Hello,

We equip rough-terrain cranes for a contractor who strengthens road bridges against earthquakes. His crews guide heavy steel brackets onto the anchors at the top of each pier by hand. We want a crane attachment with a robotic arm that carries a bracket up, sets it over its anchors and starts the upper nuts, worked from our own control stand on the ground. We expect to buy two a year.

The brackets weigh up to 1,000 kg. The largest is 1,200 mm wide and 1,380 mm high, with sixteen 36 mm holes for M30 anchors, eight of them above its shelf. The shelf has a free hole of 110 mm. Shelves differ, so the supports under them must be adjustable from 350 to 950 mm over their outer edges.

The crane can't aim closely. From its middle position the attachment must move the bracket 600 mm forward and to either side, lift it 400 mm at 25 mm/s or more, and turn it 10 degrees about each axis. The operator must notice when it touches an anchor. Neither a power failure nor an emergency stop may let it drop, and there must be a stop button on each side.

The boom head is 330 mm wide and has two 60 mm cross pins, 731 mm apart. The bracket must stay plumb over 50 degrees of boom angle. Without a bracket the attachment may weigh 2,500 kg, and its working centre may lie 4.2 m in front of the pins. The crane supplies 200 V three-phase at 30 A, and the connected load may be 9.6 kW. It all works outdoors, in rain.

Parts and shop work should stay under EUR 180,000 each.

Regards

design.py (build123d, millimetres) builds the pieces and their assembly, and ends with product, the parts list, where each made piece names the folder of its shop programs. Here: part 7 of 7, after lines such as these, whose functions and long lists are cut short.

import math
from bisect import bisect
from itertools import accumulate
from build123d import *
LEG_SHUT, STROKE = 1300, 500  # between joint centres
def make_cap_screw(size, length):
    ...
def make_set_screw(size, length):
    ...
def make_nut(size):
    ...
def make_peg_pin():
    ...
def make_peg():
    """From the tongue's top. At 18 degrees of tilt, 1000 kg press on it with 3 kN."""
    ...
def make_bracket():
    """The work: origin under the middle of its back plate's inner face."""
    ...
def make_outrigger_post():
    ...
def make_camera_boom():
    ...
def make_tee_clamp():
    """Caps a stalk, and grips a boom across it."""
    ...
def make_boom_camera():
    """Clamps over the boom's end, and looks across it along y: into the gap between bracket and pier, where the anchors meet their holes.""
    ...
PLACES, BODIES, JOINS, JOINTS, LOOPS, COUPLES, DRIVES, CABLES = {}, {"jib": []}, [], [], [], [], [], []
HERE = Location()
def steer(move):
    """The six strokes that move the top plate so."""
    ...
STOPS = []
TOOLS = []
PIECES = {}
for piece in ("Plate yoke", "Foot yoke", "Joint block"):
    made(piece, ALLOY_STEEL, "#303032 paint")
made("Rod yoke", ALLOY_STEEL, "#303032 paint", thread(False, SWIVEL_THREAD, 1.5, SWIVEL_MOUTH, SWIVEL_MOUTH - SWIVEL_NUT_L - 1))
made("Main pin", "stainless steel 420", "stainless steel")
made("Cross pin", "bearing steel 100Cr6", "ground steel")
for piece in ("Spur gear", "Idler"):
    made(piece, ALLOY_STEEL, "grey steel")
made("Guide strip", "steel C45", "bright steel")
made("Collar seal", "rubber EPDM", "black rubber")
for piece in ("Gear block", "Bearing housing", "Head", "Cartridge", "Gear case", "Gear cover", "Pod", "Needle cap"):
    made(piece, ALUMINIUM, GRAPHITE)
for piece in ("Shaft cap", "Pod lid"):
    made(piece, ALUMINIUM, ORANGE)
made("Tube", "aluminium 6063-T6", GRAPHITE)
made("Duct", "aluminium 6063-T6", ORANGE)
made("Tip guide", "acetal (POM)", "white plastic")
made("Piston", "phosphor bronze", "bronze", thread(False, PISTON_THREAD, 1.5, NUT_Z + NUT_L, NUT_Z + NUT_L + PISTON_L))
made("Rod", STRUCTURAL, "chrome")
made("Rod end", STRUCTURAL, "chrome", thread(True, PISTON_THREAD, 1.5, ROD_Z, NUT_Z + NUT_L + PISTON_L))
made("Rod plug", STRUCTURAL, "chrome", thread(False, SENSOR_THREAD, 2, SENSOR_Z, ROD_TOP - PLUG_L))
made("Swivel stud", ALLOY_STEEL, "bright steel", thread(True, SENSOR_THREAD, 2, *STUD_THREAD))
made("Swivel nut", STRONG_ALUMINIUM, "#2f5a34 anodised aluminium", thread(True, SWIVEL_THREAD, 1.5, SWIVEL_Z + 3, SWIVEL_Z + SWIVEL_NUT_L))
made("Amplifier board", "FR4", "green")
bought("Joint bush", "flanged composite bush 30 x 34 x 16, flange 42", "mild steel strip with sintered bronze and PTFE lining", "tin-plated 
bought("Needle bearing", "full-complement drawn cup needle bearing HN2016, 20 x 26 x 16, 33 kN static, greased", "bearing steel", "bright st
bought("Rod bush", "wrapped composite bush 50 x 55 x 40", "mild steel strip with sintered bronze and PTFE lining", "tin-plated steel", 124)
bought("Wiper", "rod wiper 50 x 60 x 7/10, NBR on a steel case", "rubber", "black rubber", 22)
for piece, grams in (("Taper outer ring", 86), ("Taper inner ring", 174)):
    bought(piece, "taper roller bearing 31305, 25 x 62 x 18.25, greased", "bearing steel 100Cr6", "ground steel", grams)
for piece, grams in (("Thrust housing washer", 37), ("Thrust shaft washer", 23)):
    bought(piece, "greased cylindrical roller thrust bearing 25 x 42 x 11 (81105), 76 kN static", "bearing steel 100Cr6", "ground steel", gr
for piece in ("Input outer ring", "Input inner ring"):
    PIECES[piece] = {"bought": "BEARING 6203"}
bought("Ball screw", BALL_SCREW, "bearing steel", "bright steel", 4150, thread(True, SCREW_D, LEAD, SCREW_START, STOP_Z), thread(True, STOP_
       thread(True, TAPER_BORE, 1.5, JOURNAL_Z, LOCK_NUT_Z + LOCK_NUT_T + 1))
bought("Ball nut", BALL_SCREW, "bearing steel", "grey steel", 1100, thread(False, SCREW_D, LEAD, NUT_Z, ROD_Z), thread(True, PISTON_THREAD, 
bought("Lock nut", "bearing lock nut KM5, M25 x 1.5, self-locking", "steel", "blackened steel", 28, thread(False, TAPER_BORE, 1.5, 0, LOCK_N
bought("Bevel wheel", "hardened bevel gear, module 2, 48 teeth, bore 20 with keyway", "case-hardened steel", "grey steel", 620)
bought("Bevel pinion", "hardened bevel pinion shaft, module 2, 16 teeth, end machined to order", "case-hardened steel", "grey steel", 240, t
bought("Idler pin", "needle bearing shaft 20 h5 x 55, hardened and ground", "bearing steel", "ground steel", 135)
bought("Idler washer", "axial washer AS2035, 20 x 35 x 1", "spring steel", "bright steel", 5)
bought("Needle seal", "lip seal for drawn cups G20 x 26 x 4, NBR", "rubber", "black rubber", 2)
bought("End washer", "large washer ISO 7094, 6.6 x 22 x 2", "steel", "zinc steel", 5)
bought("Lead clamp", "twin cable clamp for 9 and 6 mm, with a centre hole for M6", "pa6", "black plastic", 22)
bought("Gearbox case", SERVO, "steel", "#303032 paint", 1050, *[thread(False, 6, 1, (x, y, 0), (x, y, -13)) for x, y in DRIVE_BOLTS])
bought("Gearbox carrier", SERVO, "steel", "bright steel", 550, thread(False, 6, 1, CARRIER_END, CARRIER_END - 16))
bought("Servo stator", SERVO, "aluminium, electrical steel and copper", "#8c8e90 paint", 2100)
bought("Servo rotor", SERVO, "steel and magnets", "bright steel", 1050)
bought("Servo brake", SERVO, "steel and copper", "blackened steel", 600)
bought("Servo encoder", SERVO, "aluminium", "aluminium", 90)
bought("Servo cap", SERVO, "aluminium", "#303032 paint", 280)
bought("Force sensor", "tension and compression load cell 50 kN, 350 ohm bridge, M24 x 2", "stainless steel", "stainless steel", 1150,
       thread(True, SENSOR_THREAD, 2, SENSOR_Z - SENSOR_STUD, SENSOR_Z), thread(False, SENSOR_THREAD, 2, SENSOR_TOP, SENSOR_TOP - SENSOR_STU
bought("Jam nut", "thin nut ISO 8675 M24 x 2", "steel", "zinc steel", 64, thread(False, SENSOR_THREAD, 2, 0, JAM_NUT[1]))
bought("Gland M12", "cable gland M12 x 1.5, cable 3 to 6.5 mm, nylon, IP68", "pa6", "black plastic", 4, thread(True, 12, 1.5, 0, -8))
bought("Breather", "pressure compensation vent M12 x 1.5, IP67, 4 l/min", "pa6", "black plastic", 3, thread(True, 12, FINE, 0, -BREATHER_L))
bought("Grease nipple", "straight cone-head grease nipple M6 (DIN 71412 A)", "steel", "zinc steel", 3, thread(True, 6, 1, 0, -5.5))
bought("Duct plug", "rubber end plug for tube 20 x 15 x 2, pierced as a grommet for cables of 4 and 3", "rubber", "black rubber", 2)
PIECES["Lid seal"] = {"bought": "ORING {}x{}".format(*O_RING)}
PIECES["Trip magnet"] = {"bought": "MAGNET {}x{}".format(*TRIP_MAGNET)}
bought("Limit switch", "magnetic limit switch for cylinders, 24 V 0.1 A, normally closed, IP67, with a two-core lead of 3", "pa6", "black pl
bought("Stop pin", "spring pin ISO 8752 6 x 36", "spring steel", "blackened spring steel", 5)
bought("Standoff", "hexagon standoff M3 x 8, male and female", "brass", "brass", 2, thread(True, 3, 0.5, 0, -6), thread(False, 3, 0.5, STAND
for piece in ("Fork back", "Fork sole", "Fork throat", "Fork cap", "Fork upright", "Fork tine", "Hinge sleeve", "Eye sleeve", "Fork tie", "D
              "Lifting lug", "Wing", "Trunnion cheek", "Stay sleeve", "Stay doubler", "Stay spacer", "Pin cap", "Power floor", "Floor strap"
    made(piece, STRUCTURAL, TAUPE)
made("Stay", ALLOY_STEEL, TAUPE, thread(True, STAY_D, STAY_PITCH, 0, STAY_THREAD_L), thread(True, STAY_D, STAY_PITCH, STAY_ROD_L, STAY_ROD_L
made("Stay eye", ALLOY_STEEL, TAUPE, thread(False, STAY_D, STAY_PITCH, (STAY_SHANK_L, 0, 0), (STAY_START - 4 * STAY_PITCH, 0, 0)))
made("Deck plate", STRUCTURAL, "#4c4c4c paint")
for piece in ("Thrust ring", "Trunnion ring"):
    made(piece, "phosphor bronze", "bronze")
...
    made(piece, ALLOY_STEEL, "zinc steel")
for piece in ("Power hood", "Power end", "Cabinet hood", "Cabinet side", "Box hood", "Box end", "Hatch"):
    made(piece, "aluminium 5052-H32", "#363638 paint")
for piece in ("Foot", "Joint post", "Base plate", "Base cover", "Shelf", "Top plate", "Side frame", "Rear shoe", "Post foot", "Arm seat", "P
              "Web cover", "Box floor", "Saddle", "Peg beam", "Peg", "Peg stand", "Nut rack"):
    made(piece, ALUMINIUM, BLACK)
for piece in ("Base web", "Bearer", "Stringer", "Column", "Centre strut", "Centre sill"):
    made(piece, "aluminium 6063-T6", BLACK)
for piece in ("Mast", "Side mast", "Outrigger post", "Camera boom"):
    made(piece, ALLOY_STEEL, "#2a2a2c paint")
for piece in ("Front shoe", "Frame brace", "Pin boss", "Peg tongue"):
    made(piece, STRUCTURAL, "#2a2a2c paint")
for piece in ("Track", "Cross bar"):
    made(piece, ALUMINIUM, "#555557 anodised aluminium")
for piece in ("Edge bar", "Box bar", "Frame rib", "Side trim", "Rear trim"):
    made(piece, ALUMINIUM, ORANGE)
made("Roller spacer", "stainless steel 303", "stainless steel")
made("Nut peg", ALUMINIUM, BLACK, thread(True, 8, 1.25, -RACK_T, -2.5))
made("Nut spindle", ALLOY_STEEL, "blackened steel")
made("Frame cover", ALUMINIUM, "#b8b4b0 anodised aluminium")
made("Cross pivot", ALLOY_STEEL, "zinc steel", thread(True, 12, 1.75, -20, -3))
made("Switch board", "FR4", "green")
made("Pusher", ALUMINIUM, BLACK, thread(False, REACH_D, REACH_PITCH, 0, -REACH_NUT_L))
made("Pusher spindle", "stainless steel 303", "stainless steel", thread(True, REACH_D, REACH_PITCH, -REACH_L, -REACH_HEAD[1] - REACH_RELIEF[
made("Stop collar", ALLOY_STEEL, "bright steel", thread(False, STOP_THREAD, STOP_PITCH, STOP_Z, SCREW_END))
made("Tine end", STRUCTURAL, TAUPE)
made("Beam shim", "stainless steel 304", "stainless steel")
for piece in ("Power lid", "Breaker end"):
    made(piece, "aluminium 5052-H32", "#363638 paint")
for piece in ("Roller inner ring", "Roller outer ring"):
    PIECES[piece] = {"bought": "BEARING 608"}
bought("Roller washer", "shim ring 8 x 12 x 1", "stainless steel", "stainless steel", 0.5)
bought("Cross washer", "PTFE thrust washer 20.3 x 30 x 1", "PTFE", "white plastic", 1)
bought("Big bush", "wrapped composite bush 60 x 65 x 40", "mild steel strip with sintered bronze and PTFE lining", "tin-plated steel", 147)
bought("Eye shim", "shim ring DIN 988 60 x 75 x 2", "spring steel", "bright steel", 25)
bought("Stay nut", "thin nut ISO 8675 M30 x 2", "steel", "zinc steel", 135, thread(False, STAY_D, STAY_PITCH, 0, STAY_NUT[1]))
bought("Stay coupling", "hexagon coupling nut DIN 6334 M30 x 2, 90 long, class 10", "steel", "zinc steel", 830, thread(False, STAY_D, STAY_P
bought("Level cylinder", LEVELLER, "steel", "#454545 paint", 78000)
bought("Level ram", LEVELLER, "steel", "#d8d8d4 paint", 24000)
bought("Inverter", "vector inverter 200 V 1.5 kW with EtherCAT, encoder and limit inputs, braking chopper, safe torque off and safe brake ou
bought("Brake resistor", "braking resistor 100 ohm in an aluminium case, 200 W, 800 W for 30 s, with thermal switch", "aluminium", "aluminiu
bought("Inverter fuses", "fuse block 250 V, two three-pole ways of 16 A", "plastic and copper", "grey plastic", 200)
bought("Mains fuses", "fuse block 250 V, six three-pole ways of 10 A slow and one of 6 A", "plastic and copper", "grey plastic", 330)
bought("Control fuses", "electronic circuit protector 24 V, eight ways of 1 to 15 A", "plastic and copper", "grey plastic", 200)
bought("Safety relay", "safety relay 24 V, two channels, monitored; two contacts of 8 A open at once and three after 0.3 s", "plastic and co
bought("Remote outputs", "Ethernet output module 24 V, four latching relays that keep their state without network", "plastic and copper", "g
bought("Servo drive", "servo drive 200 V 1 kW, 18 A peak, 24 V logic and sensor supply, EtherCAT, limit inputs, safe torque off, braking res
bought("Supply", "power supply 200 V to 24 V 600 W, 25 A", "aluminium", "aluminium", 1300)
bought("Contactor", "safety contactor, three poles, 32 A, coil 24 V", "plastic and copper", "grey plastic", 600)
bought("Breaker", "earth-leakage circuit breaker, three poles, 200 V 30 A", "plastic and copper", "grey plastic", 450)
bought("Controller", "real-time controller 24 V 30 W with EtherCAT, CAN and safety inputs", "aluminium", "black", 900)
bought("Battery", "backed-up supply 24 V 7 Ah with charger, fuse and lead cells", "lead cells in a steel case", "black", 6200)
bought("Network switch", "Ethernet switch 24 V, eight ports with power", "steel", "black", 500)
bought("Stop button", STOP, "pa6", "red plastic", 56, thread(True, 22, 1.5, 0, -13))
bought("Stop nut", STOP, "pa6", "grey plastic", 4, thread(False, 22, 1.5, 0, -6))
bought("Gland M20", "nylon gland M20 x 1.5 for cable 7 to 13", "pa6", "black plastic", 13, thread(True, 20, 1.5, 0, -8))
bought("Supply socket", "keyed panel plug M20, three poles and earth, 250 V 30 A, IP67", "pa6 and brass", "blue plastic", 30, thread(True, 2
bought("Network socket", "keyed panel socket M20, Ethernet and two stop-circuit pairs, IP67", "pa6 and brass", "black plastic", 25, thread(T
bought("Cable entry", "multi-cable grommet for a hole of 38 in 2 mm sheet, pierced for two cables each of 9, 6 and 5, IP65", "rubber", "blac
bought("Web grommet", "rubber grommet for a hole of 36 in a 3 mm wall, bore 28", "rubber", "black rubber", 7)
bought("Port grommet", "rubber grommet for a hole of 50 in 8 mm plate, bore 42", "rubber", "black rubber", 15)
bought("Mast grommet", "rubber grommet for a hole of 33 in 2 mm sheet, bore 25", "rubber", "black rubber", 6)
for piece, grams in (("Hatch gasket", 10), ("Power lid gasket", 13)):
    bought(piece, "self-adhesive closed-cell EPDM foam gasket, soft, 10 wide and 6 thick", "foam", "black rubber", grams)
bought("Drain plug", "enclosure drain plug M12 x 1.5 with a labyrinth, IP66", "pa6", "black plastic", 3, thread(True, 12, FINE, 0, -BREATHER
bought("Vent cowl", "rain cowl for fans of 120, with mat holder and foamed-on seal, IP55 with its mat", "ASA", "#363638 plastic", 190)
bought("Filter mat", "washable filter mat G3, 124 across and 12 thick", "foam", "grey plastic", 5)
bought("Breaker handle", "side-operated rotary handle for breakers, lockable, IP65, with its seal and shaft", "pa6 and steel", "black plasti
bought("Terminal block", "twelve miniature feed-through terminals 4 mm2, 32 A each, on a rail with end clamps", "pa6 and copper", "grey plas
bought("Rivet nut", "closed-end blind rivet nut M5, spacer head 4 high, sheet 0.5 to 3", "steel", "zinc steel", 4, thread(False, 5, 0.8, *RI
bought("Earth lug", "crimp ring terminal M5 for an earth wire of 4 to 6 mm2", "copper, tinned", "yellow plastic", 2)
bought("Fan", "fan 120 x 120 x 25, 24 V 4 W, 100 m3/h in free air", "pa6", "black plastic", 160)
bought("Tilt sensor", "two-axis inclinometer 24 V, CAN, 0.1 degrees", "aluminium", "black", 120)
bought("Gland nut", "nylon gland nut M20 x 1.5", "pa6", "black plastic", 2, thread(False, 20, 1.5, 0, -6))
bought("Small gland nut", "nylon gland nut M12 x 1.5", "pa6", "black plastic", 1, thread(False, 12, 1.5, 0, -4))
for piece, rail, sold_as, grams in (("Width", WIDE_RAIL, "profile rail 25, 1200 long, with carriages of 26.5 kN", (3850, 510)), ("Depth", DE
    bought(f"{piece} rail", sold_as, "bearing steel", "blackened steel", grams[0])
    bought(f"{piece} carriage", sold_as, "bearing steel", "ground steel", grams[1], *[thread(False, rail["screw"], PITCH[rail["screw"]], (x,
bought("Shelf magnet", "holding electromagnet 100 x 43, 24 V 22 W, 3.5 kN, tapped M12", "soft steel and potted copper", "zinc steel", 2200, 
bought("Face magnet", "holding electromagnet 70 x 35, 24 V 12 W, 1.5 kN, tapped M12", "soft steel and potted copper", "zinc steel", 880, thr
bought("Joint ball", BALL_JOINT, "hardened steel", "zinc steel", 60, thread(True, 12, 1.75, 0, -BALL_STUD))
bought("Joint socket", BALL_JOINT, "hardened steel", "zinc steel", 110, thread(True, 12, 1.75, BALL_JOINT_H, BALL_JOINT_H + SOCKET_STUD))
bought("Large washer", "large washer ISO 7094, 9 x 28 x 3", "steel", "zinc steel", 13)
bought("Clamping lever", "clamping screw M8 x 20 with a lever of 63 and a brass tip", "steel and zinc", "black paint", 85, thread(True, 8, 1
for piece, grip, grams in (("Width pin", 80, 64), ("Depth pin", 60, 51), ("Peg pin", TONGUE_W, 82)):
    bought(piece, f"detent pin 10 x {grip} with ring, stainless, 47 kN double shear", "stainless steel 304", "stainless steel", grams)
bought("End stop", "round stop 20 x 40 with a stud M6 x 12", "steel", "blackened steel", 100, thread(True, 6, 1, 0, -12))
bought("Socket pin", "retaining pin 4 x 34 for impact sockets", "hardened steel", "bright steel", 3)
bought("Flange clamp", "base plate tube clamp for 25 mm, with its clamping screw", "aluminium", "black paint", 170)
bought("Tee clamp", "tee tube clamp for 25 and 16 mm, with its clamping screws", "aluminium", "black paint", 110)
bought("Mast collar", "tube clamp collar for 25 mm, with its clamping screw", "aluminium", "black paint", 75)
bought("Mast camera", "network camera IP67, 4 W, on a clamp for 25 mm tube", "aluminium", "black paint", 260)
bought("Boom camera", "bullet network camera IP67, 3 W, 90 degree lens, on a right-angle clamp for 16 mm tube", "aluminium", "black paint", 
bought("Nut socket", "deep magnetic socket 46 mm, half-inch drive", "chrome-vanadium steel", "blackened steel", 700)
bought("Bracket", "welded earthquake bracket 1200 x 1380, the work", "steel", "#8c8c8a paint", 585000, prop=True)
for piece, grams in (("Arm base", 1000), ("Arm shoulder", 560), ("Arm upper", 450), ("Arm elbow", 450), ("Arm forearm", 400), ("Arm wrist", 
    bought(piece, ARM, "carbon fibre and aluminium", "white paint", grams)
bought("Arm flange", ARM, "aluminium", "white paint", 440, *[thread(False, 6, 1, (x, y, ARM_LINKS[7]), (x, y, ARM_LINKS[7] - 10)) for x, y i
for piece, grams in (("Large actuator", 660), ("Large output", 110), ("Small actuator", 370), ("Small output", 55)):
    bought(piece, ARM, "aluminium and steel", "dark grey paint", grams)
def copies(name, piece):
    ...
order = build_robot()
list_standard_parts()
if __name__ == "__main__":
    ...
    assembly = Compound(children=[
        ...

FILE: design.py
        *copies("Outrigger post", make_outrigger_post()),  # Outrigger post
        *copies("Tee clamp", make_tee_clamp()),  # Tee clamp
        *copies("Camera boom", make_camera_boom()),  # Camera boom
        *copies("Boom camera", make_boom_camera()),  # Boom camera
        *copies("Bracket", make_bracket()),  # Bracket
        *copies("Peg", make_peg()),  # Peg
        *copies("Peg pin", make_peg_pin()),  # Peg pin
        *copies("Screw M3x6", make_cap_screw(3, 6)),  # Screw M3x6
        *copies("Screw M3x12", make_cap_screw(3, 12)),  # Screw M3x12
        *copies("Nut M4", make_nut(4)),  # Nut M4
        *copies("Screw M4x8", make_cap_screw(4, 8)),  # Screw M4x8
        *copies("Screw M4x12", make_cap_screw(4, 12)),  # Screw M4x12
        *copies("Screw M4x14", make_cap_screw(4, 14)),  # Screw M4x14
        *copies("Screw M4x16", make_cap_screw(4, 16)),  # Screw M4x16
        *copies("Screw M4x20", make_cap_screw(4, 20)),  # Screw M4x20
        *copies("Screw M4x35", make_cap_screw(4, 35)),  # Screw M4x35
        *copies("Nut M5", make_nut(5)),  # Nut M5
        *copies("Screw M5x8", make_cap_screw(5, 8)),  # Screw M5x8
        *copies("Screw M5x10", make_cap_screw(5, 10)),  # Screw M5x10
        *copies("Screw M5x12", make_cap_screw(5, 12)),  # Screw M5x12
        *copies("Screw M5x16", make_cap_screw(5, 16)),  # Screw M5x16
        *copies("Screw M5x20", make_cap_screw(5, 20)),  # Screw M5x20
        *copies("Nut M6", make_nut(6)),  # Nut M6
        *copies("Set screw M6x8", make_set_screw(6, 8)),  # Set screw M6x8
        *copies("Screw M6x14", make_cap_screw(6, 14)),  # Screw M6x14
        *copies("Screw M6x16", make_cap_screw(6, 16)),  # Screw M6x16
        *copies("Screw M6x20", make_cap_screw(6, 20)),  # Screw M6x20
        *copies("Screw M6x25", make_cap_screw(6, 25)),  # Screw M6x25
        *copies("Screw M6x30", make_cap_screw(6, 30)),  # Screw M6x30
        *copies("Screw M6x35", make_cap_screw(6, 35)),  # Screw M6x35
        *copies("Screw M6x45", make_cap_screw(6, 45)),  # Screw M6x45
        *copies("Screw M6x60", make_cap_screw(6, 60)),  # Screw M6x60
        *copies("Nut M8", make_nut(8)),  # Nut M8
        *copies("Screw M8x12", make_cap_screw(8, 12)),  # Screw M8x12
        *copies("Screw M8x16", make_cap_screw(8, 16)),  # Screw M8x16
        *copies("Set screw M8x16", make_set_screw(8, 16)),  # Set screw M8x16
        *copies("Screw M8x25", make_cap_screw(8, 25)),  # Screw M8x25
        *copies("Screw M8x30", make_cap_screw(8, 30)),  # Screw M8x30
        *copies("Set screw M8x30", make_set_screw(8, 30)),  # Set screw M8x30
        *copies("Screw M8x35", make_cap_screw(8, 35)),  # Screw M8x35
        *copies("Screw M8x45", make_cap_screw(8, 45)),  # Screw M8x45
        *copies("Screw M8x50", make_cap_screw(8, 50)),  # Screw M8x50
        *copies("Screw M8x90", make_cap_screw(8, 90)),  # Screw M8x90
        *copies("Screw M8x100", make_cap_screw(8, 100)),  # Screw M8x100
        *copies("Screw M10x20", make_cap_screw(10, 20)),  # Screw M10x20
        *copies("Screw M10x30", make_cap_screw(10, 30)),  # Screw M10x30
        *copies("Screw M10x40", make_cap_screw(10, 40)),  # Screw M10x40
        *copies("Screw M12x30", make_cap_screw(12, 30)),  # Screw M12x30
        *copies("Screw M12x40", make_cap_screw(12, 40)),  # Screw M12x40
        *copies("Screw M12x50", make_cap_screw(12, 50)),  # Screw M12x50
        *copies("Screw M12x120", make_cap_screw(12, 120)),  # Screw M12x120
        *copies("Screw M16x35", make_cap_screw(16, 35)),  # Screw M16x35
    ])
    over_nut = {"arm 1": 83, "arm 2": 112, "arm 4": -70, "arm 6": 48}
    before_anchor = {"arm 1": 63.5, "arm 2": 119.5, "arm 3": -20, "arm 4": -30.5, "arm 5": -107.5, "arm 6": -4.5}
    product = {
        "name": "Crane-mounted six-leg bracket-fitting robot",
        "yearly": 2,
        "part_of": "rough-terrain crane",
        "stands": False,
        "mounted": ["Adapter cheek-1", "Adapter cheek-2"],

        "pieces": {name: PIECES[name] for name in PLACES},
        "bodies": BODIES,
        "joins": JOINS,
        "joints": JOINTS,
        "stops": STOPS,
        "loops": LOOPS,
        "couples": COUPLES,
        "drives": DRIVES,
        "tools": TOOLS,
        # The magnets keep the bracket from shifting; the peg and the frames' noses keep it on the holder, at any tilt that the axes give and without current
        "carries": [{"on": ["Shelf magnet-1", "Shelf magnet-2"], "newtons": 9810}],
        # 200 V three-phase, 30 A, from the crane, on 4 mm2 (the cables of 13): supply socket, main breaker, fuses of 16 A to the two inverters (9 A each) and, past the hinge, the cabinet's breaker, contactor
        # and fuses of 10 A to the six servo drives (6 A, 18 A peak each), on 1.5 mm2 (the cables of 9). The controller keeps their sum under 30 A. The supply has a fuse of 6 A ahead of the contactor.
        # Each mains box has an earth stud in floor and hood; the motors are earthed by their cables.
        # 24 V, 25 A, from the supply through the control fuses, a way for each branch: controller and tilt sensor 2 A (way of 4), fans 1 A (2), safety relay and contactor 1 A (2), brakes 4 A (6) through one contact of 8 A,
        # the drives' logic with the six amplifiers 4 A (6), and 12 A (15) up to the holder. The last two, 0 V and the stop circuit meet on the terminal block. Logic, EtherCAT, leg lengths and forces stay alive with the contactor open.
        # In the holder's box the riser ends on a terminal block, and charges the battery. From there, by control fuses: four magnets 2.8 A (way of 6) by the switch board, which the remote outputs command;
        # the network switch, which feeds five cameras, 1.5 A (4); the arm, 6.5 A peak (8), through one contact of the box's safety relay.
        # Each leg: drive to motor, brake from the cabinet's switch board through the same cable, encoder to drive, load cell to amplifier to the drive's analogue input,
        # and two limit switches, by the amplifier's board and cable, to the drive's limit inputs.
        # Each inverter feeds one levelling cylinder and its brake, reads its encoder and limit switches, and puts the 400 W of lowering into its resistor. The controller levels by the tilt sensor,
        # keeps the rams in step by their encoders, and stops both if one lags by 2 mm. EtherCAT runs from the controller through the six drives and the two inverters; the cockpit has a port of its own.
        # Two stop buttons, and the cockpit's by way of the controller's terminals, open the cabinet's safety relay. At once it cuts the plus of the leg brakes, whatever their transistors do, and opens the holder's relay,
        # which cuts the arm; 0.3 s later, with the brakes shut, it drops the contactor and both torque-off channels of drives and inverters. The magnets stay on.
        # Bundles are tied on both sides of each grommet in the base; the ties aren't drawn
        "cables": CABLES,
        # Screws go in with threadlocker, or into a nut with a nylon insert
        "order": order,
        "show": [
            {"move": {"level": 5, **steer(Pos(-300, 0, 0))}, "seconds": 0.8},
            {"move": {"level": 0, **steer(Pos(-300, 250, 300) * Rot(0, 0, 10))}, "seconds": 1.1},
            {"move": steer(Pos(-200, -200, 220) * Rot(6, 5, -8)), "seconds": 0.9},
            {"move": {**steer(HERE), **over_nut}, "seconds": 1},
            {"move": {"arm 2": 113.5, "arm 4": -40.5, "arm 6": 17}, "seconds": 0.4},
            {"move": over_nut, "seconds": 0.4},
            {"move": before_anchor, "seconds": 0.8},
            {"move": {"arm 1": 58, "arm 2": 124, "arm 4": -39.5, "arm 5": -107, "arm 6": -9.5, "arm 7": 720}, "seconds": 1},
            {"move": before_anchor, "seconds": 0.4}],
        "spec": {
            "volts": 200,
            "watts": 9600,
            "grams": 2290000,
            "work": [{"drive": "leg 1 rotor", "by": "motor", "out": "leg 1", "travel": STROKE, "newtons": 19600, "rated": 3200}]},
    }
